**Hand-over after the visit to the frame maker**

They need a rear air shock for a short-travel mountain bike: air-sprung, oil-damped, with adjustable rebound and a lockout for climbing. They expect 20,000 a year.

**What it fits**
- 165 mm between eye centres when extended, 35 mm stroke. The swing arm touches the frame at 128 mm.
- Both ends take their usual mounting hardware: 12 mm pins, parallel, with 12.7 mm of bearing length.
- The frame leaves a tunnel 55 mm across. Only at the frame end, and on one side, may controls and valve stand out, up to 45 mm from the shock's axis.
- Riders fill it with a normal shock pump (Schrader thread 8V1). The set-up chart ends at 275 psi (19 bar).

**What it must do**
- The heaviest rider puts 1.7 kN on the shock when seated. At the top fill it may then use no more than 30% of its stroke, and he must be able to read this without tools.
- A hard bottom-out puts 9 kN through the eyes. It has to survive that.
- At least 12 rebound settings, set by finger.
- Locked, it should resist at least 0.7 kN more than the spring alone, yet a hard hit must still get through. Switching takes no more than 30 N of finger force, even with the rider's weight on it. Riding must never switch it by itself.
- Mud, rain and hose washing, from -10 to 40 °C.
- No more than 300 g with oil, without mounting hardware.

**Money and means**
They will pay about 110 euros, so our factory cost has to stay under 70. We are a bicycle suspension maker with our own CNC turning and milling, grinding, polishing, presses, and oil and gas filling. Outside we can call on foundries, forges, extruders, plastic and rubber moulders, spring makers, sheet-metal and composite shops, heat treaters, platers, anodisers and the usual catalogue suppliers.

# The design

**What the frame leaves me**

The eyes stand 165 mm apart extended and 130 mm closed, and at 128 mm the swing arm hits the frame. So the stop at the closed end must be soft, yet give less than 2 mm. I see four load cases: the seated rider, 1.7 kN within 10.5 mm of stroke; the bottom-out, 9 kN; the return from there with the rebound closed, which loads the damper hardest; and the locked shock, 0.7 kN above its spring.

The damper's shaft pushes oil aside as it enters, and gas has to take up that volume. A side reservoir is the roomy answer. Beside a 47.5 mm head the frame leaves it 45 - 23.75 = 21 mm, on the very side that lever and valve need, and it adds a housing, a cap and their seals to the cost. So everything goes in line: the damper body slides into the air can, and a floating piston inside the body parts oil from nitrogen.

A 10 mm shaft displaces 79 mm² x 35 mm = 2.75 cm³, which moves a 24 mm floating piston 6.1 mm. At full stroke the damper piston still stands 2.4 mm from it. The hardest hit at -10 °C takes 1.8 mm of that: the 17 cm³ of oil has shrunk by 0.4 cm³, which is 0.9 mm of bore, the overrun of the stroke takes 0.7 and the squeezed oil 0.2. So the floating piston is only 5.7 mm long; at 6.5 mm the gap would be 1.6 mm and the pistons would meet.

**Two air rooms for every rider**

The seal head on the body's end is also the air piston, in a 38 mm bore. It splits the can into a positive room of about 54 cm³ and a small negative room round the body, which softens the start of the stroke. A coil could do the negative room's work, but it suits one fill only. Air follows the rider's pressure, so I cut a shallow scoop, 0.6 mm deep, into the bore. The main seal passes it about 4.5 mm into the stroke and the rooms equalise.

At that point the force comes from the body's area less the shaft's: 537 mm² x 19 bar = 1.0 kN. At 10.5 mm the positive room has risen from there to about 22 bar on 1,055 mm², 2.3 kN. The negative room takes back about 0.7 kN and the nitrogen adds 0.3. That makes 1.9 kN, against the 1.7 asked.

Full stroke takes the positive room from 54 to 17 cm³. I rate a fast hit at 90 bar: 9.5 kN of air and some 0.7 kN of nitrogen, less a little negative air. So I size for 10 kN.

The can has 2 mm walls, so 9 MPa x 20 / 2 = 90 MPa of hoop stress, which 6061-T6 carries easily. A raised band keeps 2.1 mm of wall behind the scoop. The body also has 2 mm, but at 230 bar of oil: 23 x 13 / 2 = 150 MPa. Its M30 thread stands on top of the full wall.

**Damping, and a lock that gives way**

Compression oil runs through twelve 2 mm ports in the damper piston and bends three 0.1 mm shims. Rebound oil has six ports of its own and six shims. A tapered brass needle meters a bleed beside them. It has 1 mm of travel on a 0.5 mm pitch, so two turns; a wheel with eight scallops gives 16 clicks.

A rigid lock is tempting, but the oil behind the piston has only the gas pressure to lose. At 30 bar it voids once the lock holds 30 bar x 374 mm² = 1.1 kN, and a 9 kN hit has to get through anyway. So a cap closes the hole of a standard disc spring, which bends away at about 22 bar: 22 bar x 374 mm² = 0.8 kN. This also sets the nitrogen at 30 bar, since a 20 bar charge would void before the disc opens.

A rod through the hollow needle carries the cap, and a crank pin on the lever's spindle holds it 1 mm open. The open pin rests 5 degrees past dead centre, so load on the rod presses the spindle onto its stop and can't turn it toward lock. A swing of 110 degrees gives 1.5 mm of pin travel for the rod's 1.35.

**Making 20,000 of them for the price**

The cost aim decides the head. A 50 mm bar slug 50 mm long weighs 265 g, and most of it would become chips. A 6061 forging brings the eye, wheel block and valve boss near to shape; it needs 3 degrees of draft and stock on the fits. The body is forged in one with its eye, and the lever is forged too. The eye end must stay inside 28 mm, because the can goes on over it. The can is impact extruded, then its bore and grooves are turned in one chucking.

The shaft is 7075, turned and deep drilled; steel would weigh nearly three times as much. It is turned to 9.96 mm so that the hard coat brings it to size. Sliding faces are polished to Ra 0.2. Seal head, damper piston, needle, rod, spindle, wheel and small screws are turned from bar, the floating piston from acetal. Shims and the flat rubber stop rings are stamped, and the wiper and gas pellet are pressed and cured.

I buy O-rings, X-rings, back-up rings, eye and shaft bushes, disc spring, snap ring, valve core, balls, nut and standard screws, and cut the grooves to their catalogue sizes.

**Building it from the head outwards**

The head gets its bush, wheel, spindle, stop screw and both ball detents. The needle goes into the shaft, and the shaft into the head up to its flange. Bottom-out ring and seal head slide on. The backing plate, face shims and piston follow, and the plate locks the piston. Then come the rebound shims with their nut, the disc spring, its snap ring, and the rod with its cap. The body, with floating piston and oil, screws into the seal head and is bled, then charged with nitrogen through the pellet. The top-out ring and the can go on over the body, then sag ring, lever and valve.

**Check against the brief**

- Length and stroke: met, 165 and 130 mm. The rubber is touched at 34.3 mm and squeezed by a third at 35.
- 128 mm limit: to be tested. I estimate 129.15 mm in the hardest hit, so the stroke overruns by up to 0.85 mm.
- Hardware: met, bushes for 12 mm pins, 12.7 long. They carry 10,000 / (12 x 12.7) = 66 MPa of their 80.
- Room: met, 47.5 mm across in a tunnel of 55; lever and valve cap stand out on one side only and stay within 37 mm of the axis, where 45 are allowed.
- Pump and fill: met, 8V1 thread; the can is sized for 90 bar.
- Seated rider: met by the sum above, to be measured. A rubber ring on the body shows the sag, but reading it without a ruler is missed so far: the body needs a mark 10.5 mm from the wiper.
- 9 kN: met in the plain walls, with 90 and 150 MPa against a yield strength of at least 240, missed in the head so far, and to be tested there. At 10 kN I expect the ends of the wheel's window to reach yield over about a millimetre. The block needs more metal there before release; how much has to be worked out, and it costs a few grams.
- Rebound: met, 16 clicks.
- Lockout: 0.8 kN by calculation, and about 24 N at the lever to open it under load; both to be tested. Open, the rod's load holds the lever on its stop; locked, only the ball detent holds it, so that needs a test on rough ground. It is a platform, not a rigid lock, and above about 0.7 m/s a locked hit draws a brief void behind the piston. Whether a wider opening at the disc or a higher gas charge can prevent that has to be worked out.
- Mud and washing: to be tested. The wiper is plain NBR.
- Temperature: at -10 °C the hardest hit leaves 2.4 - 1.8 = 0.6 mm between the pistons by calculation, so this needs a cold test. Hot, it is missed: the oil can pass my pressure rating, as told below.
- Mass: about 240 g dry and some 15 g of oil, to be weighed; under 300.
- Cost: not costed, so the 70 euros aren't shown; quotes and our own machining times have to be added up before release. Forgings, the extruded can and catalogue seals serve it.

Oil at 80 °C with the rebound closed may reach 260 bar, above my 230 bar rating, though the body stays under yield. So the rating must rise to 260 bar before release: the wall then carries 26 x 13 / 2 = 169 MPa, and the M30 joint, the seals and the shaft with its piston have to be worked out again and proof-tested. The model still lacks three changes: the extra metal in the wheel block, the parts reworked for 260 bar and the sag mark.

Some further limits stay open. The face shims reach their elastic limit at about 2.8 m/s of shock speed; if the hardest hit proves faster, the shims or their lift must change. The detent springs are stressed for a control that is seldom moved, so their fatigue life has to be worked out. One set screw holds the lever; if it loosens in a vibration test, the lever needs a second fastening.

design.py (build123d, millimetres) builds the pieces and their assembly, and ends with product, the parts list, where each made piece names the folder of its shop programs. Its other words: bodies: what moves as one, the first standing still; joins: how the copies of a body hold; joints: a tree, each at 0 in the pose drawn; after: joints that move first; holds_by: the pair that keeps a setting, or hand, or load; flexible: thin and springy; stops: copies that meet at the end of a range; couples: gears, screws, belts and cables; followers: pushed along until they touch; springs: their two ends; order: each copy with the way it comes from, and how far; show: about six seconds of the product at work; stands: false if it is held, hung or bolted down; mounted: what a wall, door or bench holds; comes_out: pulls right out; bends: pressed aside as the other moves; part_of: the larger machine; yearly: how many are made in a year; spec: the ratings, loads, sizes and flows of such a product; tolerances: datums, sizes and fits that matter, by piece. Part 1 of 2:

FILE: design.py
"""Inline rear air shock, 165 x 35, with rebound wheel and lockout lever."""
from math import cos, radians, sin, sqrt, tan

from build123d import *

# Round pieces lie along their own X. Outlines are corners (x, diameter[, radius]); grooves are (x, width, diameter).
# Names that end in _X are stations along the shock, from the body's eye.
EYES, STROKE, MAX_BAR, GAS_BAR = 165, 35, 19, 30

AIR_BAR, OIL_BAR, FULL_LOAD, REBOUND_LOAD = 90, 230, 10000, 6500
EYE_W, EYE_BORE, EYE_CHAMFER = 13, 14, 0.5
BODY_D, OIL_BORE, AIR_BORE, SHAFT_D = 28, 24, 38, 10  # bores and shaft
DRAFT = 3
SLOPE, POINT = tan(radians(DRAFT)), tan(radians(31))  # of forged walls, and of the cone that a 118 degree drill leaves

# Threads: (diameter, pitch)
CAN_THREAD, BODY_THREAD, SHAFT_THREAD, STUD_THREAD = (44, 1), (30, 1), (11, 0.75), (9.525, 0.794)  # the stud is 3/8-32 UNEF
NOSE_THREAD, NEEDLE_THREAD, ROD_THREAD, STEM_THREAD, DETENT_THREAD = (7, 0.75), (6, 0.5), (2, 0.4), (7, 0.5), (5, 0.5)
M3, M4, M5 = (3, 0.5), (4, 0.7), (5, 0.8)
TYRE_THREAD, CORE_THREAD = (7.7, 0.794), (5.2, 0.706)  # Schrader 8V1 and 5V1, ISO 4570

# Damper body: origin in its eye
BODY_TIP, BODY_FLOOR, BODY_END, BODY_THREAD_AT = -11.7, 16, 80, (68.5, 75.2)
BODY_NOSE = [(BODY_TIP, 0), (BODY_TIP, 21.4, 11.5), (13.3, 25.8, 1.5), (14.8, BODY_D, 1)]
BODY_BARREL = [(BODY_THREAD_AT[0], BODY_D), (BODY_THREAD_AT[0] + 1, BODY_THREAD[0]), (BODY_THREAD_AT[1] - 1, BODY_THREAD[0]), (BODY_THREAD_AT[1], BODY_D),
               (BODY_END - 0.8, BODY_D), (BODY_END, 27.3)]  # the thread stands on the full wall
BODY_INSIDE = [(BODY_END, 25), (BODY_END - 1.5, OIL_BORE), (BODY_FLOOR, OIL_BORE, 0.8), (BODY_FLOOR, 13.3), (12, 0)]
FLAT_END, FLAT_R = 12.6, 2
GAS_PORT = Location((9, 12.5, 0), (0, 0, 105))  # beside the eye, on the far side; X points outward
PORT_TAP, PORT_DEPTH, NEEDLE_HOLE = 7.2, 9, (2, 12)
PELLET_D, PELLET_L, PELLET_SQUEEZE, PLUG_L, PLUG_HEX = 4.3, 3.8, 0.6, 5, 2.5

# Head: origin in the mouth of its collar
HEAD_X, COLLAR_D, COLLAR_L, HEAD_FLOOR, SEAL_BORE = 126, 47.5, 13.2, 10.7, 42.2
HEAD_EYE, EYE_R, EDGE, COVE_R = EYES - HEAD_X, 10, 1, 2
CAN_THREAD_L, BOSS_END, BOSS_TAP, SHAFT_FLOOR = 5.1, 6, 13.6, 14.5  # the shaft's boss ends clear of the threading tool
ROOT_SEAT = (13.6, 0.75)  # diameter and depth, for the seal under the shaft's flange
COLLAR = [(0, COLLAR_D - 0.6), (0.3, COLLAR_D), (COLLAR_L - EDGE, COLLAR_D), (COLLAR_L + 0.4, COLLAR_D - 2 * EDGE - 0.8, 0.5),
          (COLLAR_L + EDGE + 0.8, COLLAR_D)]  # the back chamfer is a vee, which also nicks the valve boss
HEAD_MOUTH = [(0, 44.6), (0.3, CAN_THREAD[0]), (CAN_THREAD_L, CAN_THREAD[0]), (CAN_THREAD_L, 43), (6, 43), (7, SEAL_BORE),
              (HEAD_FLOOR, SEAL_BORE)]
HEAD_BOSS = [(HEAD_FLOOR, 16.9, 2), (BOSS_END, 16), (BOSS_END, 0)]
FAR_TANGENT = (HEAD_EYE + EYE_R * sin(radians(DRAFT)), EYE_R * cos(radians(DRAFT)))
NEAR_TANGENT = (HEAD_EYE + EYE_R * sin(radians(10)), -EYE_R * cos(radians(10)))
BLOCK = [(HEAD_FLOOR, 19), (12, 19), (15.5, 15.5, 5), (29, 14.7, 2.5), (30.9, 10.4, 3), FAR_TANGENT,  # (x, y[, radius])
         NEAR_TANGENT, (37.9, -10.3, 2.9), (37.9, -18.3, 3.5), (15, -19.5, 5), (12, -22.5), (HEAD_FLOOR, -22.5)]
WINDOW_AT, WINDOW_W, WINDOW_L = 19, 6.5, 21.2  # its end is close to the wheel, and guides the click ball
CAM_AT, CAM_BORE, CAM_FLOOR, SIDE_Y = 27.5, 7, -3.5, -19
CAM_POCKET = (5.8, 2)  # diameter and floor; only the crank pin's room lies under the eye
STOP_Y = -7  # stop screw under the head
DETENT_Y, DETENT_SEAT, DETENT_SPOT, DETENT_TAP, DETENT_DEPTH, DETENT_BORE, CLICK_TAP = -12, 38.3, 5.6, 5, 5.8, 3.2, 4.8
VALVE_AT, VALVE_TILT, VALVE_OFFSET, VALVE_RISE, VALVE_BOSS_R = 20.5, 30, 10, 17.5, 5.9
VALVE = Plane(Rot(VALVE_TILT, 0, 0) * Location((VALVE_AT, -VALVE_OFFSET, VALVE_RISE)))  # the face of the valve boss
VALVE_FOOT = [(COLLAR_L, -10, 3.2), (VALVE_AT + 5.7, -10.7, 5), (VALVE_AT + 5.7, -30)]  # its wall, seen from above
VALVE_TAP, VALVE_DEPTH, VALVE_SEAT, AIR_WAY = 4.2, 5, (9.6, 0.75), (2, 5.3)  # (diameter, depth)

# Air can: origin in its nose
CAN_X, CAN_D, CAN_SHOULDER = 54.5, 42, 11.5
CAN_SEAT = HEAD_X - CAN_X
CAN_L = CAN_SEAT + 10.2
CAN_OUTSIDE = [(0, 34.8), (0.6, 36), (3.8, 36), (4.3, 37), (8.6, 37, 2.5), (11, CAN_D, 2.5), (23, CAN_D), (23.7, 43.4), (29, 43.4),
               (29.7, CAN_D), (67.7, CAN_D, 1.5), (68.7, 44), (69.9, 44, 0.7), (70.4, 46.8), (CAN_SEAT - 0.2, 47), (CAN_SEAT, 46.6)]
CAN_THREAD_END = CAN_SEAT + 5.3
CAN_SPIGOT = [(CAN_SEAT, CAN_THREAD[0]), (CAN_THREAD_END - 1, CAN_THREAD[0]), (CAN_THREAD_END, SEAL_BORE - 0.1),
              (CAN_L - 0.2, SEAL_BORE - 0.1), (CAN_L, 41.7)]
CAN_SEAL, CAN_RELIEF = (CAN_SEAT + 7.2, 2.1, 39.9), (CAN_SEAT, 1.2, 42.6)
WIPER_NECK, WIPER_GROOVE, GUIDE_GROOVE, NOSE_GROOVE = 33.2, (1, 1.8, 34.2), (3.7, 2.5, 30), (7.1, 3.3, 32.6)
WIPER_END = WIPER_GROOVE[0] + WIPER_GROOVE[1]
CAN_INSIDE = [(CAN_L, 39), (CAN_L - 1.3, AIR_BORE), (CAN_SHOULDER, AIR_BORE, 0.8), (CAN_SHOULDER, BODY_D + 0.3),
              (WIPER_END, BODY_D + 0.3)]
SCOOP_R, SCOOP_DEPTH = 10, 0.6  # deeper than the main seal's squeeze, so that air passes it
SCOOP_AT = (26.3, AIR_BORE / 2 + SCOOP_DEPTH - SCOOP_R, 0)
WIPER = [(-2.5, 27.7), (-2.5, 29.3), (0, WIPER_NECK), (WIPER_GROOVE[0], WIPER_NECK), (WIPER_GROOVE[0], WIPER_GROOVE[2]),
         (WIPER_END, WIPER_GROOVE[2]), (WIPER_END, 29.2), (-0.3, 29.2), (-1.9, 27.7)]
SAG_X, SAG_CORD = 46.7, 2
SAG_GAP = CAN_X + WIPER[0][0] - SAG_X - SAG_CORD / 2

# Seal head, which is the air piston: origin in its skirt; its boss squeezes the bottom-out ring by a third within the stroke
SEAL_HEAD_X, SEAL_HEAD_L, SEAL_HEAD_STEP, SEAL_HEAD_AF, SEAL_HEAD_FLATS = 68.5, 25.7, 17.5, 22, 14.5
SEAL_HEAD_FLOOR = BODY_END - SEAL_HEAD_X
SEAL_HEAD_SKIRT = [(0, 34), (0.3, 34.6), (3.3, 34.6), (3.3, 37.1), (3.6, AIR_BORE - 0.3), (12.1, AIR_BORE - 0.3)]
SEAL_HEAD_TOP = [(12.5, 36.9), (SEAL_HEAD_FLATS, 27), (SEAL_HEAD_STEP, 27), (SEAL_HEAD_STEP, 17), (SEAL_HEAD_L - 0.4, 17), (SEAL_HEAD_L, 16.2)]
BUSH_AT, BUSH_L, BUSH_D = 13, 6, 12
SEAL_HEAD_INSIDE = [(0, 30.6), (0.3, BODY_THREAD[0]), (7.5, BODY_THREAD[0]), (7.5, BODY_D + 0.1), (SEAL_HEAD_FLOOR, BODY_D + 0.1), (SEAL_HEAD_FLOOR, 15),
                    (BUSH_AT, BUSH_D), (BUSH_AT + BUSH_L, BUSH_D), (BUSH_AT + BUSH_L, SHAFT_D + 0.1), (SEAL_HEAD_L, SHAFT_D + 0.1)]
MAIN_GROOVE, JOINT_RELIEF, JOINT_GROOVE, SHAFT_GROOVE = (4.8, 6, 33.4), (6, 1.5, 30.2), (8.5, 2.1, 30.4), (20.4, 2.6, 13.4)
BLEED_R, BLEED_TAP, BLEED_DEPTH, BLEED_D = 10.7, 4, 4.8, 1.2
BACKUP_W, SLIT = 1.4, 1

# Damper piston: a cup that is open toward the floating piston; origin in its rim
# All oil passes the cup. Its mouth holds the blow-off disc, its floor the rebound shims, and its back the face shims.
# A pin spanner in the ports tightens it on the shaft's shoulder
PISTON_X, PISTON_L, LEDGE, CUP_FLOOR, PISTON_SEAT, PISTON_TAP, PILOT = 62.3, 14.3, 2.7, 6.6, 7.6, 8.8, (11.05, 0.9)
PISTON_OUTSIDE = [(0, 23.2), (0.3, OIL_BORE - 0.2), (PISTON_L - 0.3, OIL_BORE - 0.2), (PISTON_L, 23.2)]
PISTON_CUP = [(0, 20.2), (LEDGE, 20.2), (LEDGE, 19), (CUP_FLOOR, 19), (CUP_FLOOR, NOSE_THREAD[0] + 0.1)]
RING_GROOVE, BAND_GROOVE, PISTON_GROOVE = (0.8, 1.1, 20.8), (3.5, 4, 22), (9.7, 2.1, 21.5)
PORTS, PORT_D, PORT_R, PORT_L = 18, 2, 8.9, 9  # every third is a rebound port, fed by a slot under the face shims
REBOUND_D, REBOUND_R, FEED_DEPTH = 1.5, 6.75, 1.3
COMPRESSION_PORTS = [Rot(360 * k / PORTS, 0, 0) * Pos(PISTON_L, PORT_R, 0) for k in range(PORTS) if k % 3]
REBOUND_PORTS = [Rot(360 * k / PORTS, 0, 0) * Pos(PISTON_L, REBOUND_R, 0) for k in range(0, PORTS, 3)]
FACE_SHIM, REBOUND_SHIM, CLAMP_SHIM = (21, PILOT[0], 0.1), (16, 7.05, 0.1), (8.2, 7.05, 0.3)  # outside, hole, thickness
FACE_SHIMS, REBOUND_SHIMS = 3, 6  # at 1 m/s about 550 N in compression; in rebound 2 to 3.8 kN, as the needle is set
SHIMS_X, FLOOR_X = PISTON_X + PISTON_L, PISTON_X + CUP_FLOOR
BACKING_X, CLAMP_X = SHIMS_X + FACE_SHIMS * FACE_SHIM[2], FLOOR_X - REBOUND_SHIMS * REBOUND_SHIM[2] - CLAMP_SHIM[2]
# The backing plate is the piston's lock nut: its pilot centres the face shims, its land clamps them, its rim limits their lift
BACKING_L, BACKING_AF, BACKING_PILOT, SHIM_LIFT = 1.7, 17, -1, 0.35
BACKING_PLATE = [(BACKING_PILOT, PILOT[0] - 0.05), (0, PILOT[0] - 0.05), (0, 11.8), (SHIM_LIFT, 11.8)]
NUT_AF, NUT_L = 10, 2

# Lockout: the cap shuts the hole of a disc spring, preloads it and stops on the shaft's tip. Above 22 bar the disc bends away from it
DISC_D, DISC_HOLE, DISC_T, DISC_CONE, DISC_PRELOAD = 20, 10.2, 0.5, 0.65, 0.35  # DIN 2093 C 20
BLOW_OFF_DISC = [(0, DISC_D), (-DISC_T, DISC_D), (-DISC_T - DISC_CONE, DISC_HOLE), (-DISC_CONE, DISC_HOLE)]
SNAP_RING = (RING_GROOVE[2], 17.3, 1)  # outside, hole, thickness
CAP_LIFT, CAP_PLATE, CAP_HUB = 1, 1.2, 1.5
LOCK_CAP = [(-CAP_PLATE, 10.9), (0.3 - CAP_PLATE, 11.5), (0, 11.5), (0, 5.2), (CAP_HUB, 5.2)]
CAP_X, ROD_TRAVEL = PISTON_X + LEDGE - DISC_T - DISC_CONE - CAP_LIFT, CAP_LIFT + DISC_PRELOAD

# Floating piston
FLOAT_X, FLOAT_L, FLOAT_GROOVE = 25.3, 5.7, (1.5, 2.7, 20.6)  # short, so that cold oil still keeps the pistons apart
FLOAT_OUTSIDE = [(0, 23.1), (0.3, OIL_BORE - 0.3), (FLOAT_L - 0.3, OIL_BORE - 0.3), (FLOAT_L, 23.1)]
GAS_CUP, OIL_CUP = (17, 3.5), (13, 1)  # diameter, depth: room for the gas, and for the lockout cap
FLOAT_TRAVEL = STROKE * (SHAFT_D / OIL_BORE) ** 2

# Shaft: origin in its tip
SHAFT_X, RUNNING_D = CAP_X + ROD_TRAVEL + CAP_HUB, SHAFT_D - 0.04  # with its hard coat it is f7, as the bush asks
SHAFT_SHOULDER, SHAFT_FLANGE = PISTON_X + PISTON_SEAT - SHAFT_X, HEAD_X + BOSS_END - SHAFT_X
SHAFT_L, SHAFT_FLANGE_D, SHAFT_FLANGE_L = HEAD_X + BOSS_TAP - 0.8 - SHAFT_X, 16, 1.5
NOSE_THREAD_L, STUD_THREAD_AT, SHAFT_RELIEF = 2.6, (PISTON_X + PISTON_TAP - SHAFT_X, 13.2), (SHAFT_FLANGE + 0.7, 1.2, 10)
SHAFT_STUD = [(0, 6.2), (0.4, NOSE_THREAD[0]), (SHAFT_SHOULDER, NOSE_THREAD[0]), (SHAFT_SHOULDER, 8.6), (STUD_THREAD_AT[0], 8.6),
              (STUD_THREAD_AT[0] + 0.5, STUD_THREAD[0]), (STUD_THREAD_AT[1], STUD_THREAD[0]), (STUD_THREAD_AT[1] + 0.8, RUNNING_D),
              (SHAFT_FLANGE - SHAFT_FLANGE_L, RUNNING_D, 0.5), (SHAFT_FLANGE - SHAFT_FLANGE_L, SHAFT_FLANGE_D)]
SHAFT_ROOT = [(SHAFT_FLANGE, SHAFT_FLANGE_D), (SHAFT_FLANGE, SHAFT_THREAD[0]), (SHAFT_L - 0.5, SHAFT_THREAD[0]), (SHAFT_L, 10)]
SHAFT_BORE, SHAFT_MOUTH, SEAT_D, SEAT_AT, CROSS_AT, CROSS_D, CROSS_SINK = 6.1, 6.9, 4.2, 13.6, 15, 2, 2.8
CHAMBER_D, NUT_AT = NEEDLE_THREAD[0] - NEEDLE_THREAD[1], (16.3, 24.5)  # the room above the seat, and the thread of the needle
SEAT_END = SEAT_AT + (CHAMBER_D - SEAT_D) / 2 * POINT

# Rebound needle: it meters a bleed beside the rebound shims; origin in its tip; the wheel turns it by a sliding hexagon
NEEDLE_TRAVEL, NEEDLE_BORE, NEEDLE_MOUTH, NEEDLE_D, TAPER_L, NECK_D = 1, 2.95, 3.4, NEEDLE_THREAD[0], 0.9, 4.7
NEEDLE_RELIEF = (3.05, 35.5)  # the rod runs free in the lower half
NEEDLE_X = SHAFT_X + SEAT_AT - TAPER_L - 0.05 * POINT + NEEDLE_TRAVEL / 2
NEEDLE_L = HEAD_X + WINDOW_AT + WINDOW_W / 2 - NEEDLE_TRAVEL / 2 - NEEDLE_X
HEX_AF, HEX_L = 4.5, 6.4
NEEDLE_THREAD_AT, NEEDLE_GROOVE = (4, 13), (NEEDLE_L - 12.4, 1.4, 4.5)  # the seal is at the shaft's mouth, so that the brass runs in oil
NEEDLE_POINT = [(0, 3.8), (TAPER_L, SEAT_D - 0.1), (TAPER_L + (NECK_D - SEAT_D + 0.1) / 2 * POINT, NECK_D), (NEEDLE_THREAD_AT[0], NECK_D),
                (NEEDLE_THREAD_AT[0] + 0.7, NEEDLE_D)]
NEEDLE_TOP = [(NEEDLE_L - HEX_L - 0.4, NEEDLE_D), (NEEDLE_L - HEX_L, 5.2), (NEEDLE_L - 0.4, 5.2), (NEEDLE_L, 4.4)]

# Rebound wheel: origin in its middle
WHEEL_D, WHEEL_W, CLICKS, SCALLOP_R, SCALLOP_DEPTH = 20, 6.2, 8, 2.5, 0.8
WHEEL_HALF = [(WHEEL_W / 2, 8), (2.7, 8.8), (2.7, 16.6), (1.5, WHEEL_D)]  # from hub to rim

# Cam spindle (origin on the shock's axis, X toward the lever), rod and lever
CAM_D, CAM_THROW, CAM_END, CAM_FOOT, JOURNAL_AT, SWING = 3.2, 1.2, -1.7, 0.5, 4, 110
CAM_ANGLE = 185  # of the open crank pin from its far dead centre: past the near one, so the rod presses the spindle onto its stop
CRANK = (CAM_THROW * cos(radians(CAM_ANGLE)), -CAM_THROW * sin(radians(CAM_ANGLE)))
SLOT_W, SPINDLE_GROOVE = 3.2, (14.6, 1.4, 5.4)
LEVER_AT, LEVER_ANGLE, STUB_D, STUB_FLAT, STOP_FLAT, DIMPLE_D = 27.3, 40, 4.5, 1.7, 0.4, 2.6
HUB_D, HUB_FACE, HUB_L, SOCKET_DEPTH = 12, 8.2, 6.8, 5.8
SHOULDER_AT = LEVER_AT - HUB_L / 2
SPINDLE = [(JOURNAL_AT, CAM_BORE - 0.05), (18.8, CAM_BORE - 0.05), (SHOULDER_AT, 5.2), (SHOULDER_AT, STUB_D - 0.04),
           (SHOULDER_AT + 5.1, STUB_D - 0.04), (SHOULDER_AT + 5.4, STUB_D - 0.6)]
ARM_D, ARM_REACH = 5.6, 22
TIP_ANGLE = 35  # of the bevel on the arm's round end
TIP = Plane(Pos(ARM_D / 2 - ARM_REACH, 0, 0) * Rot(0, 0, -TIP_ANGLE) * Rot(90, 0, 0)).offset(2.1)
ROD_D, ROD_X, ROD_TAIL = 2.9, CAP_X - CAP_PLATE, CAP_PLATE + CAP_HUB
ROD_L = HEAD_X + CAM_AT + CRANK[0] - CAM_D / 2 - ROD_X
ROD_TIP = [(0, 1.5), (0.25, ROD_THREAD[0]), (ROD_TAIL, ROD_THREAD[0]), (ROD_TAIL, ROD_D)]
ROD_TOP = [(ROD_L - 0.1, ROD_D), (ROD_L, ROD_D - 0.2)]
ROD_RELIEF, ROD_GROOVE = (ROD_TAIL - 1, 1, 1.5), (ROD_L - 8, 0.9, 2)

# Springs: wire, outside, active coils, free length, fitted length; each ball nests in its coil, and both are greased
CLICK_SPRING, DETENT_SPRING = (0.35, 3, 2.5, 4.8, 3.6), (0.55, 3, 3.75, 5.55, 4.6)
CLICK_BALL, DETENT_BALL, BLEED_BALL = 3.175, 3, 2
# The lever's detent screw holds the spring, and tightens on its nose
DETENT_L, DETENT_POCKET, DETENT_SLOT = 5.9, 4.9, (0.8, 0.5)
DETENT_SCREW = [(0, 4.3), (0.9, 4.3), (1.25, DETENT_THREAD[0]), (DETENT_L - 0.3, DETENT_THREAD[0]), (DETENT_L, 4.4)]

# Air valve: origin on the face of the boss
STEM_FOOT, STEM_TOP, FLANGE_D, FLANGE_L, STEM_AF, STEM_FLATS = -3.7, 14, 11.5, 3, 10, 0.8  # the flange stays round over the seal
STEM_STUD = [(STEM_FOOT, 6.3), (STEM_FOOT + 0.35, STEM_THREAD[0]), (0, STEM_THREAD[0]), (0, FLANGE_D)]
STEM_NOSE = [(FLANGE_L - 0.3, FLANGE_D), (FLANGE_L, FLANGE_D - 0.6), (FLANGE_L, TYRE_THREAD[0]), (STEM_TOP - 2, TYRE_THREAD[0]),
             (STEM_TOP - 1.5, 6.7), (STEM_TOP, 6.7)]
STEM_RELIEF, TYRE_THREAD_AT = (-1, 1, 6.3), FLANGE_L + 1.3
# Core chamber No. 1 of ISO 20562: 5V1 thread, then a 17 degree cone into the throat
CORE_THREAD_AT, CORE_SEAT, CORE_CONE_D, STEM_BORE = STEM_TOP - 8, STEM_TOP - 10.2, 4.3, 3.9
CORE_CONE_L = (CORE_CONE_D - STEM_BORE) / 2 / tan(radians(17 / 2))
CORE_CHAMBER = [(CORE_SEAT, 4.5), (CORE_SEAT, CORE_CONE_D), (CORE_SEAT - CORE_CONE_L, STEM_BORE)]
CAP_AT, CAP_D, CAP_DEPTH, CAP_TAP, CAP_L = 4.5, 11, 10.25, 9, 12
CAP_OUTSIDE = [(0, CAP_D - 0.8), (0.5, CAP_D + 0.2), (CAP_L - 1.4, CAP_D + 0.2), (CAP_L - 0.9, CAP_D - 0.8), (CAP_L, 3), (CAP_L, 0)]
KNURL_TEETH, KNURL_DEPTH = 40, 0.3

KNURL = [tuple(Vector(CAP_D / 2 - k % 2 * KNURL_DEPTH, 0).rotate(Axis.Z, 180 * k / KNURL_TEETH))[:2] for k in range(2 * KNURL_TEETH)]
CORE_LIFT, CORE_FOOT, CORE_HEAD = 1.5, -6.8, (3.8, 7.2)  # the core's barrel and thread, from its seat

EYE_BUSH = (EYE_BORE + 0.04, 12.05, 12.7)  # outside, hole, length: an ISO 3547 sleeve 12 x 14, for 12 mm shock mounting hardware
UP = (Align.CENTER, Align.CENTER, Align.MIN)

def outline(corners):
    """A face through corners (x, y) or (x, y, radius)."""
    with BuildSketch() as face:
        with BuildLine():
            Polyline([c[:2] for c in corners], close=True)
        make_face()
        for x, y, radius in [c for c in corners if len(c) == 3]:
            fillet(face.vertices().sort_by_distance((x, y))[0], radius)
    return face.sketch


def turn(corners, mode=Mode.ADD):
    """Revolves corners (x, diameter[, radius]) about X."""
    revolve(outline([(x, d / 2, *r) for x, d, *r in corners]), Axis.X, mode=mode)


def groove(x, width, d, to=60):
    """Cuts a groove with its floor at d; to=0 cuts it in a bore."""
    turn([(x, d), (x + width, d), (x + width, to), (x, to)], Mode.SUBTRACT)


def drill(at, into, d, depth, point=180):
    """Cuts a hole from a point, with the drill's point under its full depth."""
    tip = [(depth + d / 2 / tan(radians(point / 2)), 0)]
    tool = outline([(0, 0), (0, d / 2), (depth, d / 2), *tip])
    side = Plane(at, z_dir=into).x_dir
    revolve(Plane(at, x_dir=into, z_dir=side) * tool, Axis(at, into), mode=Mode.SUBTRACT)


def core(thread):
    """The tap drill of a thread."""
    return round(20 * (thread[0] - thread[1])) / 20


def middle(gland):
    return gland[0] + gland[1] / 2


def eye_hole(x):
    with Locations((x, 0, EYE_W / 2), Location((x, 0, -EYE_W / 2), (180, 0, 0))):
        CounterSinkHole(EYE_BORE / 2, EYE_BORE / 2 + EYE_CHAMFER, EYE_W, 90)


def flats(start, length, across):
    """Cuts two spanner flats, square to Y."""
    with Locations((start + length / 2, across / 2 + 5, 0), (start + length / 2, -across / 2 - 5, 0)):
        Box(length, 10, 40, mode=Mode.SUBTRACT)


def eye_flats():
    """What is taken off the ball end of the body on both sides of its eye."""
    side = outline([(-20, EYE_W / 2), (FLAT_END, EYE_W / 2, FLAT_R), (FLAT_END + 1.5, 20), (-20, 20)])
    with BuildPart() as cut:
        extrude(Plane.XZ * side, 20, both=True)
        mirror(about=Plane.XY)
    return cut.part


def make_damper_body():
    with BuildPart() as body:
        turn(BODY_NOSE + BODY_BARREL + BODY_INSIDE)
        add(eye_flats(), mode=Mode.SUBTRACT)
        eye_hole(0)
        mouth, inward = (GAS_PORT * Pos(1, 0, 0)).position, -GAS_PORT.x_axis.direction
        drill(mouth, inward, M5[0], 1 + PORT_TAP)
        drill(mouth, inward, core(M5), 1 + PORT_DEPTH)
        drill(mouth, inward, NEEDLE_HOLE[0], 1 + NEEDLE_HOLE[1], 118)
    return body.part


def head_block():
    """The flat block that carries the eye, with its edges bevelled."""
    with BuildPart() as block:
        with BuildSketch():
            add(outline(BLOCK))
            with Locations((HEAD_EYE, 0)):
                Circle(EYE_R)
        extrude(amount=EYE_W / 2, both=True)
        chamfer([e for e in block.edges() if abs(e.center().Z) > 1 and e.center().X > COLLAR_L - 0.9], EDGE)
    return block.part


def valve_boss(stock=0):
    """The raised boss of the air valve; stock lifts its face, with draft."""
    root = COLLAR_L - EDGE - VALVE_AT
    plan = outline([(root, 11), (VALVE_BOSS_R, 11), (VALVE_BOSS_R, SLOPE * VALVE_BOSS_R - VALVE_BOSS_R, VALVE_BOSS_R), (root, SLOPE * root - VALVE_BOSS_R)])
    with BuildPart() as boss:
        extrude(VALVE * Pos(0, 0, -9) * plan, 12, VALVE.z_dir)
        split(bisect_by=Plane(VALVE.location * Location((VALVE_BOSS_R, 0, stock), (0, DRAFT if stock else 0, 0))), keep=Keep.BOTTOM)
        extrude(outline([(COLLAR_L - EDGE, -30), (COLLAR_L - EDGE, -5), (COLLAR_L, -5), *VALVE_FOOT]), 30, (0, 0, 1), mode=Mode.INTERSECT)
    return boss.part


def head_shape():
    """Block, valve boss and the coves at their feet, before any hole."""
    block = head_block()
    with BuildPart() as shape:
        add(block)
        for side, foot in ((1, VALVE_FOOT), (-1, [(COLLAR_L, -30)])):
            with BuildPart(mode=Mode.PRIVATE) as room:
                extrude(Pos(0, 0, side * EYE_W / 2) * outline([(60, -30), (60, 30), (COLLAR_L, 30), *foot]), 20, (0, 0, side))
                fillet(room.faces().sort_by(Axis.Z)[(side - 1) // 2].edges(), COVE_R)
            add(Solid.extrude(block.faces().sort_by(Axis.Z)[(-side - 1) // 2], (0, 0, side * COVE_R)) - room.part)
        add(valve_boss())
    return shape.part


def make_head():
    with BuildPart() as head:
        add(head_shape())
        turn([(0, 0), (0, COLLAR_D + 4), (COLLAR_L, COLLAR_D + 4), (COLLAR_L, 0)])
        turn([(0, 0), *COLLAR, (60, COLLAR_D), (60, 0)], Mode.INTERSECT)
        turn(HEAD_MOUTH + HEAD_BOSS + [(0, 0)], Mode.SUBTRACT)
        drill((BOSS_END, 0, 0), (1, 0, 0), *ROOT_SEAT)
        drill((0, 0, 0), (1, 0, 0), SHAFT_THREAD[0], BOSS_TAP)
        drill((0, 0, 0), (1, 0, 0), core(SHAFT_THREAD), SHAFT_FLOOR)
        drill((0, 0, 0), (1, 0, 0), NEEDLE_D + 0.2, WINDOW_AT)
        drill((0, 0, 0), (1, 0, 0), NEEDLE_BORE + 0.2, CAM_AT - 1)
        eye_hole(HEAD_EYE)
        with BuildSketch():
            with Locations((WINDOW_AT, 0)):
                SlotOverall(WINDOW_L, WINDOW_W, rotation=90)
        extrude(amount=20, both=True, mode=Mode.SUBTRACT)
        # cam spindle, its stop screw and its detent
        drill((CAM_AT, SIDE_Y - 5, 0), (0, 1, 0), CAM_BORE + 1, 5.5)
        for d, floor in ((CAM_BORE, CAM_FLOOR), CAM_POCKET):
            drill((CAM_AT, SIDE_Y, 0), (0, 1, 0), d, floor - SIDE_Y, 140)
        drill((CAM_AT, STOP_Y, -EYE_W), (0, 0, 1), M3[0], EYE_W)
        for way, size in ((1, (DETENT_SPOT, 15)), (-1, (DETENT_THREAD[0], DETENT_TAP)), (-1, (core(DETENT_THREAD), DETENT_DEPTH)),
                          (-1, (DETENT_BORE, DETENT_SEAT - CAM_AT))):
            drill((DETENT_SEAT, DETENT_Y, 0), (way, 0, 0), *size)
        # detent of the wheel
        for way, size in ((-1, (M4[0] + 1, 5)), (1, (M4[0], CLICK_TAP)), (1, (core(M4), 10))):
            drill((WINDOW_AT, SIDE_Y, 0), (0, way, 0), *size)
        # valve seat, and the air way from it into the can
        drill(VALVE.origin, -VALVE.z_dir, *VALVE_SEAT)
        drill(VALVE.origin, -VALVE.z_dir, STEM_THREAD[0], VALVE_TAP)
        drill(VALVE.origin, -VALVE.z_dir, core(STEM_THREAD), VALVE_DEPTH, 118)
        drill(VALVE.from_local_coords((-VALVE_AT, 0, -AIR_WAY[1])), (1, 0, 0), AIR_WAY[0], VALVE_AT - 1)
    return head.part


def make_air_can():
    with BuildPart() as can:
        turn(CAN_OUTSIDE + CAN_SPIGOT + CAN_INSIDE + [(WIPER_END, WIPER_NECK), (0, WIPER_NECK)])
        for gland in (CAN_SEAL, CAN_RELIEF):
            groove(*gland)
        for gland in (WIPER_GROOVE, GUIDE_GROOVE, NOSE_GROOVE):
            groove(*gland, to=0)
        with Locations(SCOOP_AT):
            Sphere(SCOOP_R, mode=Mode.SUBTRACT)
    return can.part


def make_seal_head():
    with BuildPart() as seal_head:
        turn(SEAL_HEAD_SKIRT + SEAL_HEAD_TOP + SEAL_HEAD_INSIDE[::-1])
        groove(*MAIN_GROOVE)
        for gland in (JOINT_RELIEF, JOINT_GROOVE, SHAFT_GROOVE):
            groove(*gland, to=0)
        flats(SEAL_HEAD_FLATS, SEAL_HEAD_L, SEAL_HEAD_AF)
        for size in ((M3[0], BLEED_TAP), (core(M3), BLEED_DEPTH, 118), (BLEED_D, SEAL_HEAD_STEP - SEAL_HEAD_FLOOR + 1)):
            drill((SEAL_HEAD_STEP, 0, BLEED_R), (-1, 0, 0), *size)
    return seal_head.part


def make_shaft():
    with BuildPart() as shaft:
        turn(SHAFT_STUD + SHAFT_ROOT + [(SHAFT_L, SHAFT_MOUTH), (SHAFT_L - (SHAFT_MOUTH - SEAT_D) / 2, SEAT_D), (0, SEAT_D)])
        groove(*SHAFT_RELIEF)
        for d, x in ((SHAFT_BORE, NUT_AT[1]), (NEEDLE_D, NUT_AT[0]), (CHAMBER_D, SEAT_END)):
            drill((SHAFT_L, 0, 0), (-1, 0, 0), d, SHAFT_L - x, 118)
        with Locations([Rot(a, 0, 0) * Pos(CROSS_AT, 0, RUNNING_D / 2) for a in (0, 180)]):
            CounterSinkHole(CROSS_D / 2, CROSS_SINK / 2, RUNNING_D / 2, 90)
    return shaft.part


def make_damper_piston():
    with BuildPart() as piston:
        turn(PISTON_OUTSIDE + [(PISTON_L, PISTON_CUP[-1][1])] + PISTON_CUP[::-1])
        for size in (PILOT, (STUD_THREAD[0], PISTON_L - PISTON_TAP), (core(STUD_THREAD), PISTON_L - PISTON_SEAT)):
            drill((PISTON_L, 0, 0), (-1, 0, 0), *size)
        groove(*PISTON_GROOVE)
        groove(*BAND_GROOVE)
        groove(*RING_GROOVE, to=0)
        for ports, d in ((COMPRESSION_PORTS, PORT_D), (REBOUND_PORTS, REBOUND_D)):
            for port in ports:
                drill(port.position, (-1, 0, 0), d, PORT_L, 140)
        with BuildSketch(Plane.YZ.offset(PISTON_L)):
            with PolarLocations(REBOUND_R + OIL_BORE / 8, len(REBOUND_PORTS)):
                SlotCenterToCenter(OIL_BORE / 4, REBOUND_D)
        extrude(amount=-FEED_DEPTH, mode=Mode.SUBTRACT)
    return piston.part


def make_backing_plate():
    with BuildPart() as plate:
        turn(BACKING_PLATE + [(SHIM_LIFT, 0), (BACKING_PILOT, 0)])
        with BuildSketch(Plane.YZ.offset(SHIM_LIFT)):
            RegularPolygon(BACKING_AF / 2, 6, major_radius=False)
        extrude(amount=BACKING_L - SHIM_LIFT)
        drill((BACKING_L, 0, 0), (-1, 0, 0), STUD_THREAD[0], BACKING_L - BACKING_PILOT)
    return plate.part


def make_floating_piston():
    with BuildPart() as piston:
        turn(FLOAT_OUTSIDE + [(FLOAT_L, 0), (0, 0)])
        groove(*FLOAT_GROOVE)
        drill((0, 0, 0), (1, 0, 0), *GAS_CUP)
        drill((FLOAT_L, 0, 0), (-1, 0, 0), *OIL_CUP)
    return piston.part


def make_rebound_needle():
    with BuildPart() as needle:
        turn(NEEDLE_POINT + NEEDLE_TOP + [(NEEDLE_L, NEEDLE_BORE), ((NEEDLE_MOUTH - NEEDLE_BORE) / 2, NEEDLE_BORE), (0, NEEDLE_MOUTH)])
        groove(*NEEDLE_GROOVE)
        drill((0, 0, 0), (1, 0, 0), *NEEDLE_RELIEF, 140)
        with BuildSketch(Plane.YZ.offset(NEEDLE_L - HEX_L)):
            Circle(NEEDLE_D)
            RegularPolygon((HEX_AF - 0.1) / 2, 6, major_radius=False, mode=Mode.SUBTRACT)
        extrude(amount=HEX_L, mode=Mode.SUBTRACT)
    return needle.part


def make_rebound_wheel():
    with BuildPart() as wheel:
        turn([(WHEEL_W / 2, 0), *WHEEL_HALF, *[(-x, d) for x, d in WHEEL_HALF[::-1]], (-WHEEL_W / 2, 0)])
        with BuildSketch(Plane.YZ):
            RegularPolygon(HEX_AF / 2, 6, major_radius=False)
            with PolarLocations(WHEEL_D / 2 - SCALLOP_DEPTH + SCALLOP_R, CLICKS):
                Circle(SCALLOP_R)
        extrude(amount=WHEEL_W, both=True, mode=Mode.SUBTRACT)
    return wheel.part


def make_lockout_rod():
    with BuildPart() as rod:
        turn([(0, 0), *ROD_TIP, *ROD_TOP, (ROD_L, 0)])
        groove(*ROD_RELIEF)
        groove(*ROD_GROOVE)
    return rod.part


def make_cam_spindle():
    with BuildPart() as spindle:
        turn([(JOURNAL_AT, 0), *SPINDLE, (SPINDLE[-1][0], 0)])
        groove(*SPINDLE_GROOVE)
        with Locations((0, *CRANK)):
            add(turned([(CAM_END, 0), (CAM_END, CAM_D), (JOURNAL_AT, CAM_D, CAM_FOOT), (JOURNAL_AT, CAM_D + 2.4 * CAM_FOOT), (JOURNAL_AT + 1, 0)]))
        # flats for the stop screw and for the lever's screw
        for x, angle, flat in ((-STOP_Y, 180 - SWING / 2, STOP_FLAT), (LEVER_AT, LEVER_ANGLE - 90, STUB_FLAT)):
            with Locations(Pos(x, 0, 0) * Rot(angle, 0, 0) * Pos(0, 0, flat)):
                Box(SLOT_W, 10, 5, align=UP, mode=Mode.SUBTRACT)
        with Locations([Pos(-DETENT_Y, 0, 0) * Rot(-90 - a, 0, 0) * Pos(0, 0, CAM_BORE / 2 - DIMPLE_D / 2) for a in (0, SWING)]):
            Cone(0, DIMPLE_D, DIMPLE_D, align=UP, mode=Mode.SUBTRACT)
    return spindle.part

def lever_shape():
    """Origin in the middle of the hub; the arm points to -X."""
    with BuildPart() as lever:
        with BuildSketch():
            with BuildLine():
                crown = ThreePointArc((HUB_FACE / 2, -HUB_L / 2), (HUB_D / 2, 0), (HUB_FACE / 2, HUB_L / 2))
                Polyline(crown @ 1, (0, HUB_L / 2), (0, -HUB_L / 2), crown @ 0)
            make_face()
        revolve(axis=Axis.Y)
        turn([(-ARM_REACH, 0), (-ARM_REACH, ARM_D, 2.7), (0, ARM_D), (0, 0)])
        split(bisect_by=TIP, keep=Keep.BOTTOM)
    return lever.part


def make_lockout_lever():
    with BuildPart() as lever:
        add(lever_shape())
        drill((0, HUB_L / 2, 0), (0, -1, 0), STUB_D, SOCKET_DEPTH)
        drill((HUB_D, 0, 0), (-1, 0, 0), M3[0], HUB_D)
    return lever.part


def make_valve_stem():
    with BuildPart() as stem:
        turn(STEM_STUD + STEM_NOSE + [(STEM_TOP, CORE_CHAMBER[0][1]), *CORE_CHAMBER, (STEM_FOOT, STEM_BORE)])
        groove(*STEM_RELIEF)
        drill((STEM_TOP, 0, 0), (-1, 0, 0), CORE_THREAD[0], STEM_TOP - CORE_THREAD_AT)
        flats(STEM_FLATS, FLANGE_L, STEM_AF)
    return stem.part


def make_valve_cap():
    with BuildPart() as cap:
        turn([(0, 0), *CAP_OUTSIDE])
        extrude(Plane.YZ * outline(KNURL), CAP_L, (1, 0, 0), mode=Mode.INTERSECT)
        drill((0, 0, 0), (1, 0, 0), TYRE_THREAD[0], CAP_DEPTH)
    return cap.part


def make_pellet_screw():
    with BuildPart() as screw:
        turn([(0, 0), (0, 4), (0.5, M5[0]), (PLUG_L - 0.5, M5[0]), (PLUG_L, 4), (PLUG_L, 0)])
        with BuildSketch(Plane.YZ):
            RegularPolygon(PLUG_HEX / 2, 6, major_radius=False)
        extrude(amount=PLUG_L, mode=Mode.SUBTRACT)
    return screw.part


def make_detent_screw():
    with BuildPart() as screw:
        turn([(0, 0), *DETENT_SCREW, (DETENT_L, 0)])
        drill((0, 0, 0), (1, 0, 0), DETENT_BORE, DETENT_POCKET)
        with Locations((DETENT_L, 0, 0)):
            Box(2 * DETENT_SLOT[1], 10, DETENT_SLOT[0], mode=Mode.SUBTRACT)
    return screw.part


def turned(corners):
    with BuildPart() as piece:
        turn(corners)
    return piece.part


def disc(outside, hole, thickness):
    """A flat ring on z = 0."""
    with BuildPart() as ring:
        Cylinder(outside / 2, thickness, align=UP)
        Cylinder(hole / 2, thickness, align=UP, mode=Mode.SUBTRACT)
    return ring.part


def split_ring(outside, hole, width, slit=SLIT):
    with BuildPart() as ring:
        add(disc(outside, hole, width))
        with Locations((outside / 2, 0, 0)):
            Box(outside / 2, slit, 3 * width, mode=Mode.SUBTRACT)
    return ring.part


def coil(wire, outside, coils, free, fitted):
    return disc(outside, outside - 2 * wire, fitted)


TOP_OUT, BOTTOM_OUT = (35, BODY_D - 0.7, 2.5), (16, SHAFT_D - 0.3, 2)  # outside, hole, length; stretched on
BACKUP_RING = (AIR_BORE - 0.06, MAIN_GROOVE[2], BACKUP_W)  # outside, hole, width
GUIDE_RING = (GUIDE_GROOVE[2], BODY_D + 0.06, GUIDE_GROOVE[1] - 0.2)
GLIDE_BAND = (OIL_BORE - 0.06, BAND_GROOVE[2], BAND_GROOVE[1] - 0.2)


def make_lockout_cap(): return turned(LOCK_CAP + [(CAP_HUB, ROD_THREAD[0]), (-CAP_PLATE, ROD_THREAD[0])])
def make_wiper(): return turned(WIPER)
def make_gas_pellet(): return turned([(0, 0), (0, PELLET_D), (PELLET_L, PELLET_D), (PELLET_L, 0)])
def make_top_out_ring(): return disc(*TOP_OUT)
def make_bottom_out_ring(): return disc(*BOTTOM_OUT)
def make_face_shim(): return disc(*FACE_SHIM)
def make_rebound_shim(): return disc(*REBOUND_SHIM)
def make_clamp_shim(): return disc(*CLAMP_SHIM)
def make_guide_ring(): return split_ring(*GUIDE_RING)
def make_glide_band(): return split_ring(*GLIDE_BAND)
def make_click_spring(): return coil(*CLICK_SPRING)
def make_detent_spring(): return coil(*DETENT_SPRING)


# Bought parts
NBR_70, NBR_90, PU_90 = "rubber NBR 70 Shore A", "rubber NBR 90 Shore A", "TPU 90 Shore A"
O_RINGS = {"Can seal": (39.5, 1.5, NBR_70), "Body seal": (28, 1.5, NBR_90), "Shaft seal": (10, 2, PU_90), "Root seal": (11, 1, NBR_70),  # bore, cord
           "Needle seal": (4.5, 1, NBR_90), "Rod seal": (2, 0.6, NBR_70), "Piston seal": (21, 1.5, NBR_90), "Float seal": (20.5, 2, NBR_70),
           "Stem seal": (7, 1, NBR_70), "Cap seal": (5, 1, NBR_70), "Spindle seal": (5.3, 1, NBR_70), "Sag ring": (27.5, SAG_CORD, NBR_70)}
X_RINGS, X_CORD = {"Main seal": ("AS568-125", 32.99), "Nose seal": ("AS568-122", 28.24)}, 2.62


def o_ring(name):
    bore, cord, _ = O_RINGS[name]
    return Torus((bore + cord) / 2, cord / 2)


def x_ring(inside, outside):
    """As fitted between two diameters."""
    with BuildPart() as ring:
        with BuildSketch(Plane.XZ):
            with Locations(((inside + outside) / 4, 0)):
                Rectangle(0.75 * X_CORD, 0.75 * X_CORD)
                with GridLocations(0.6 * X_CORD, 0.6 * X_CORD, 2, 2):
                    Circle(0.2 * X_CORD)
        revolve(axis=Axis.Z)
    return ring.part


def make_backup_ring():
    """Scarf-cut, so that its ends overlap."""
    with BuildPart() as ring:
        add(disc(*BACKUP_RING))
        with Locations(Location((AIR_BORE / 2, 0, BACKUP_W / 2), (22, 0, 0))):
            Box(8, 8, 0.05, mode=Mode.SUBTRACT)
    return ring.part


def set_screw(d, length, key):
    """ISO 4026."""
    with BuildPart() as screw:
        with Locations((0, 0, -length)):
            Cylinder(d / 2, length, align=UP)
        chamfer(screw.edges().sort_by(Axis.Z)[0], 0.12 * d)
        with BuildSketch():
            RegularPolygon(key / 2, 6, major_radius=False)
        extrude(amount=-0.39 * length, mode=Mode.SUBTRACT)
    return screw.part


def make_stop_screw():
    """ISO 7380 M3 x 4."""
    with BuildPart() as screw:
        add(turned([(-4, 0), (-4, 2.28), (-3.64, 3), (0, 3), (0, 5.7), (1.65, 5.7, 1.4), (1.65, 0)]), rotation=(0, -90, 0))
        with BuildSketch(Plane.XY.offset(1.65)):
            RegularPolygon(1, 6, major_radius=False)
        extrude(amount=-1.1, mode=Mode.SUBTRACT)
    return screw.part


def make_shim_nut():
    with BuildPart() as nut:
        with BuildSketch():
            RegularPolygon(NUT_AF / 2, 6, major_radius=False)
            Circle(NOSE_THREAD[0] / 2, mode=Mode.SUBTRACT)
        extrude(amount=NUT_L)
    return nut.part


def make_eye_bush():
    with BuildPart() as bush:
        add(disc(*EYE_BUSH))
        chamfer(bush.edges().filter_by(GeomType.CIRCLE), 0.25)
    return bush.part


def make_valve_core():
    """Origin at the top of its PTFE cone, which is squeezed into the seat."""
    return turned([(CORE_FOOT, 2.2), (CORE_FOOT, 3.5), (-CORE_CONE_L, 3.5), (-CORE_CONE_L, STEM_BORE + 0.08), (0, CORE_CONE_D + 0.08),
                   (CORE_HEAD[0], CORE_CONE_D), (CORE_HEAD[0], CORE_THREAD[0]), (CORE_HEAD[1], CORE_THREAD[0]), (CORE_HEAD[1], 2.2)])


def make_core_pin():
    return turned([(CORE_FOOT - 1.7, 0), (CORE_FOOT - 1.7, 1.2), (CORE_FOOT - 0.7, 2.8), (CORE_FOOT, 2.8), (CORE_FOOT, 1),
                   (CORE_HEAD[1] + CORE_LIFT, 1), (CORE_HEAD[1] + CORE_LIFT, 1.8), (10, 1.8), (10, 0)])


# Places
AXIS_Z = COLLAR_D / 2
Z_TO_X = Rot(0, 90, 0)


def at(x, y=0, z=0):
    return Pos(x, y, AXIS_Z + z)


def round_axis(x):
    """For pieces that are drawn along z."""
    return at(x) * Z_TO_X


def nested(ball, spring):
    """From a ball's centre to the end of the coil that it lies in."""
    wire, outside, *_ = spring
    return (sqrt((ball + wire) ** 2 - (outside - wire) ** 2) - wire) / 2


WHEEL_X, CAM_X = HEAD_X + WINDOW_AT, HEAD_X + CAM_AT
ON_VALVE = at(HEAD_X) * VALVE.location * Rot(0, -90, 0)
ON_PORT = at(0) * GAS_PORT
ON_LEVER = at(CAM_X, -LEVER_AT) * Rot(0, -LEVER_ANGLE, 0)
WHEEL_BALL_Y = -(WHEEL_D / 2 - SCALLOP_DEPTH + CLICK_BALL / 2)
LEVER_BALL_X = CAM_X + CAM_BORE / 2 - DIMPLE_D / 2 + DETENT_BALL / 2 / sin(radians(45))
BLEED_BALL_X = SEAL_HEAD_X + SEAL_HEAD_STEP - BLEED_DEPTH - core(M3) / 2 * POINT + BLEED_BALL / 2 / sin(radians(59))
WHEEL_DETENT = at(WHEEL_X, WHEEL_BALL_Y - nested(CLICK_BALL, CLICK_SPRING)) * Rot(90, 0, 0)  # z runs from the ball to the screw
LEVER_DETENT = at(LEVER_BALL_X + nested(DETENT_BALL, DETENT_SPRING), DETENT_Y) * Z_TO_X
WHEEL_SEAT, LEVER_SEAT = WHEEL_DETENT * Pos(0, 0, CLICK_SPRING[4]), LEVER_DETENT * Pos(0, 0, DETENT_SPRING[4])

if __name__ == "__main__":
    bush, backup, face_shim, rebound_shim = make_eye_bush(), make_backup_ring(), make_face_shim(), make_rebound_shim()
    main_x = SEAL_HEAD_X + MAIN_GROOVE[0]
    assembly = Compound(children=[
        at(HEAD_X) * make_head(),  # Head-1
        at(CAN_X) * make_air_can(),  # Air can-1
        at(0) * make_damper_body(),  # Damper body-1
        *[at(x, 0, -EYE_BUSH[2] / 2) * bush for x in (0, EYES)],  # Eye bush
        at(CAN_X) * make_wiper(),  # Wiper-1
        round_axis(CAN_X + GUIDE_GROOVE[0] + 0.1) * make_guide_ring(),  # Guide ring-1
        round_axis(CAN_X + middle(NOSE_GROOVE)) * x_ring(BODY_D, NOSE_GROOVE[2]),  # Nose seal-1
        round_axis(CAN_X + middle(CAN_SEAL)) * o_ring("Can seal"),  # Can seal-1
        round_axis(SAG_X) * o_ring("Sag ring"),  # Sag ring-1
        round_axis(CAN_X + CAN_SHOULDER) * make_top_out_ring(),  # Top-out ring-1
        at(SEAL_HEAD_X) * make_seal_head(),  # Seal head-1
        round_axis(SEAL_HEAD_X + middle(MAIN_GROOVE)) * x_ring(MAIN_GROOVE[2], AIR_BORE),  # Main seal-1
        *[round_axis(x) * backup for x in (main_x, main_x + MAIN_GROOVE[1] - BACKUP_W)],  # Backup ring
        round_axis(SEAL_HEAD_X + middle(JOINT_GROOVE)) * o_ring("Body seal"),  # Body seal-1
        round_axis(SEAL_HEAD_X + middle(SHAFT_GROOVE)) * o_ring("Shaft seal"),  # Shaft seal-1
        round_axis(SEAL_HEAD_X + BUSH_AT) * disc(BUSH_D + 0.04, SHAFT_D + 0.02, BUSH_L),  # Shaft bush-1
        at(BLEED_BALL_X, 0, BLEED_R) * Sphere(BLEED_BALL / 2),  # Bleed ball-1
        at(BLEED_BALL_X + BLEED_BALL / 2 + 3, 0, BLEED_R) * Z_TO_X * set_screw(3, 3, 1.5),  # Bleed screw-1
        at(FLOAT_X) * make_floating_piston(),  # Floating piston-1
        round_axis(FLOAT_X + middle(FLOAT_GROOVE)) * o_ring("Float seal"),  # Float seal-1
        ON_PORT * Pos(-PORT_DEPTH, 0, 0) * make_gas_pellet(),  # Gas pellet-1
        ON_PORT * Pos(PELLET_L - PORT_DEPTH - PELLET_SQUEEZE, 0, 0) * make_pellet_screw(),  # Pellet screw-1
        at(SHAFT_X) * make_shaft(),  # Shaft-1
        round_axis(HEAD_X + BOSS_END + ROOT_SEAT[1] / 2) * o_ring("Root seal"),  # Root seal-1
        round_axis(SHAFT_X + SHAFT_FLANGE - SHAFT_FLANGE_L - BOTTOM_OUT[2]) * make_bottom_out_ring(),  # Bottom-out ring-1
        at(PISTON_X) * make_damper_piston(),  # Damper piston-1
        round_axis(PISTON_X + BAND_GROOVE[0] + 0.1) * make_glide_band(),  # Glide band-1
        round_axis(PISTON_X + middle(PISTON_GROOVE)) * o_ring("Piston seal"),  # Piston seal-1
        *[round_axis(SHIMS_X + k * FACE_SHIM[2]) * face_shim for k in range(FACE_SHIMS)],  # Face shim
        at(BACKING_X) * make_backing_plate(),  # Backing plate-1
        *[round_axis(FLOOR_X - (k + 1) * REBOUND_SHIM[2]) * rebound_shim for k in range(REBOUND_SHIMS)],  # Rebound shim
        round_axis(CLAMP_X) * make_clamp_shim(),  # Clamp shim-1
        round_axis(CLAMP_X - NUT_L) * make_shim_nut(),  # Shim nut-1
        at(PISTON_X + LEDGE) * turned(BLOW_OFF_DISC),  # Blow-off disc-1
        round_axis(PISTON_X + middle(RING_GROOVE) - SNAP_RING[2] / 2) * split_ring(*SNAP_RING, 5),  # Snap ring-1
        at(ROD_X) * make_lockout_rod(),  # Lockout rod-1
        round_axis(ROD_X + middle(ROD_GROOVE)) * o_ring("Rod seal"),  # Rod seal-1
        at(CAP_X) * make_lockout_cap(),  # Lockout cap-1
        at(NEEDLE_X) * make_rebound_needle(),  # Rebound needle-1
        round_axis(NEEDLE_X + middle(NEEDLE_GROOVE)) * o_ring("Needle seal"),  # Needle seal-1
        at(WHEEL_X) * make_rebound_wheel(),  # Rebound wheel-1
        at(CAM_X) * Rot(0, 0, -90) * make_cam_spindle(),  # Cam spindle-1
        at(CAM_X, -middle(SPINDLE_GROOVE)) * Rot(90, 0, 0) * o_ring("Spindle seal"),  # Spindle seal-1
        ON_LEVER * make_lockout_lever(),  # Lockout lever-1
        ON_LEVER * Pos(STUB_FLAT + 4, 0, 0) * Z_TO_X * set_screw(3, 4, 1.5),  # Lever screw-1
        at(CAM_X, STOP_Y, -EYE_W / 2) * Rot(180, 0, 0) * make_stop_screw(),  # Stop screw-1
        at(WHEEL_X, WHEEL_BALL_Y) * Sphere(CLICK_BALL / 2),  # Click ball-1
        WHEEL_DETENT * make_click_spring(),  # Click spring-1
        WHEEL_SEAT * Pos(0, 0, 4) * set_screw(4, 4, 2),  # Click screw-1
        at(LEVER_BALL_X, DETENT_Y) * Sphere(DETENT_BALL / 2),  # Detent ball-1
        LEVER_DETENT * make_detent_spring(),  # Detent spring-1
        at(HEAD_X + DETENT_SEAT - DETENT_DEPTH, DETENT_Y) * make_detent_screw(),  # Detent screw-1
        ON_VALVE * make_valve_stem(),  # Valve stem-1
        ON_VALVE * Pos(-VALVE_SEAT[1] / 2, 0, 0) * Z_TO_X * o_ring("Stem seal"),  # Stem seal-1
        ON_VALVE * Pos(CORE_SEAT, 0, 0) * make_valve_core(),  # Valve core-1
        ON_VALVE * Pos(CORE_SEAT, 0, 0) * make_core_pin(),  # Core pin-1
        ON_VALVE * Pos(CAP_AT, 0, 0) * make_valve_cap(),  # Valve cap-1
        ON_VALVE * Pos((STEM_TOP + CAP_AT + CAP_DEPTH) / 2, 0, 0) * Z_TO_X * o_ring("Cap seal"),  # Cap seal-1
    ])


def thread(size, male, start, end):
    """Ends are stations along the piece's X, or points."""
    start, end = [(p, 0, 0) if isinstance(p, (int, float)) else p for p in (start, end)]
    return {"male": male, "d": size[0], "pitch": size[1], "from": list(start), "to": list(end)}


def made(name, material, finish, *threads, **more):
    piece = {"folder": name.lower().replace(" ", "_").replace("-", "_"), "material": material, "finish": finish, **more}
    return {name: {**piece, "threads": list(threads)} if threads else piece}


def copies(*names):
    return [name if name[-1].isdigit() else name + "-1" for name in names]


def put(name, way, travel, **more):
    return {"put": [name] if name[0] == "@" else copies(name), "from": list(way), "travel": travel, **more}


def group(name, first, *steps):
    return {"group": name, "steps": [{"put": copies(first)}, *steps]}


AL_6061, AL_7075 = "aluminium 6061-T6", "aluminium 7075-T6"
BLACK, RED, BLUE = [f"{colour} anodised aluminium" for colour in ("#17171a", "#c8202f", "#1560ac")]
ALONG, BACK, NEAR, BELOW = (1, 0, 0), (-1, 0, 0), (0, -1, 0), (0, 0, -1)
VALVE_WAY, PORT_WAY, SCREW_WAY = tuple(VALVE.z_dir), tuple(GAS_PORT.x_axis.direction), tuple(ON_LEVER.x_axis.direction)

ORIGIN = [0, 0, AXIS_Z]
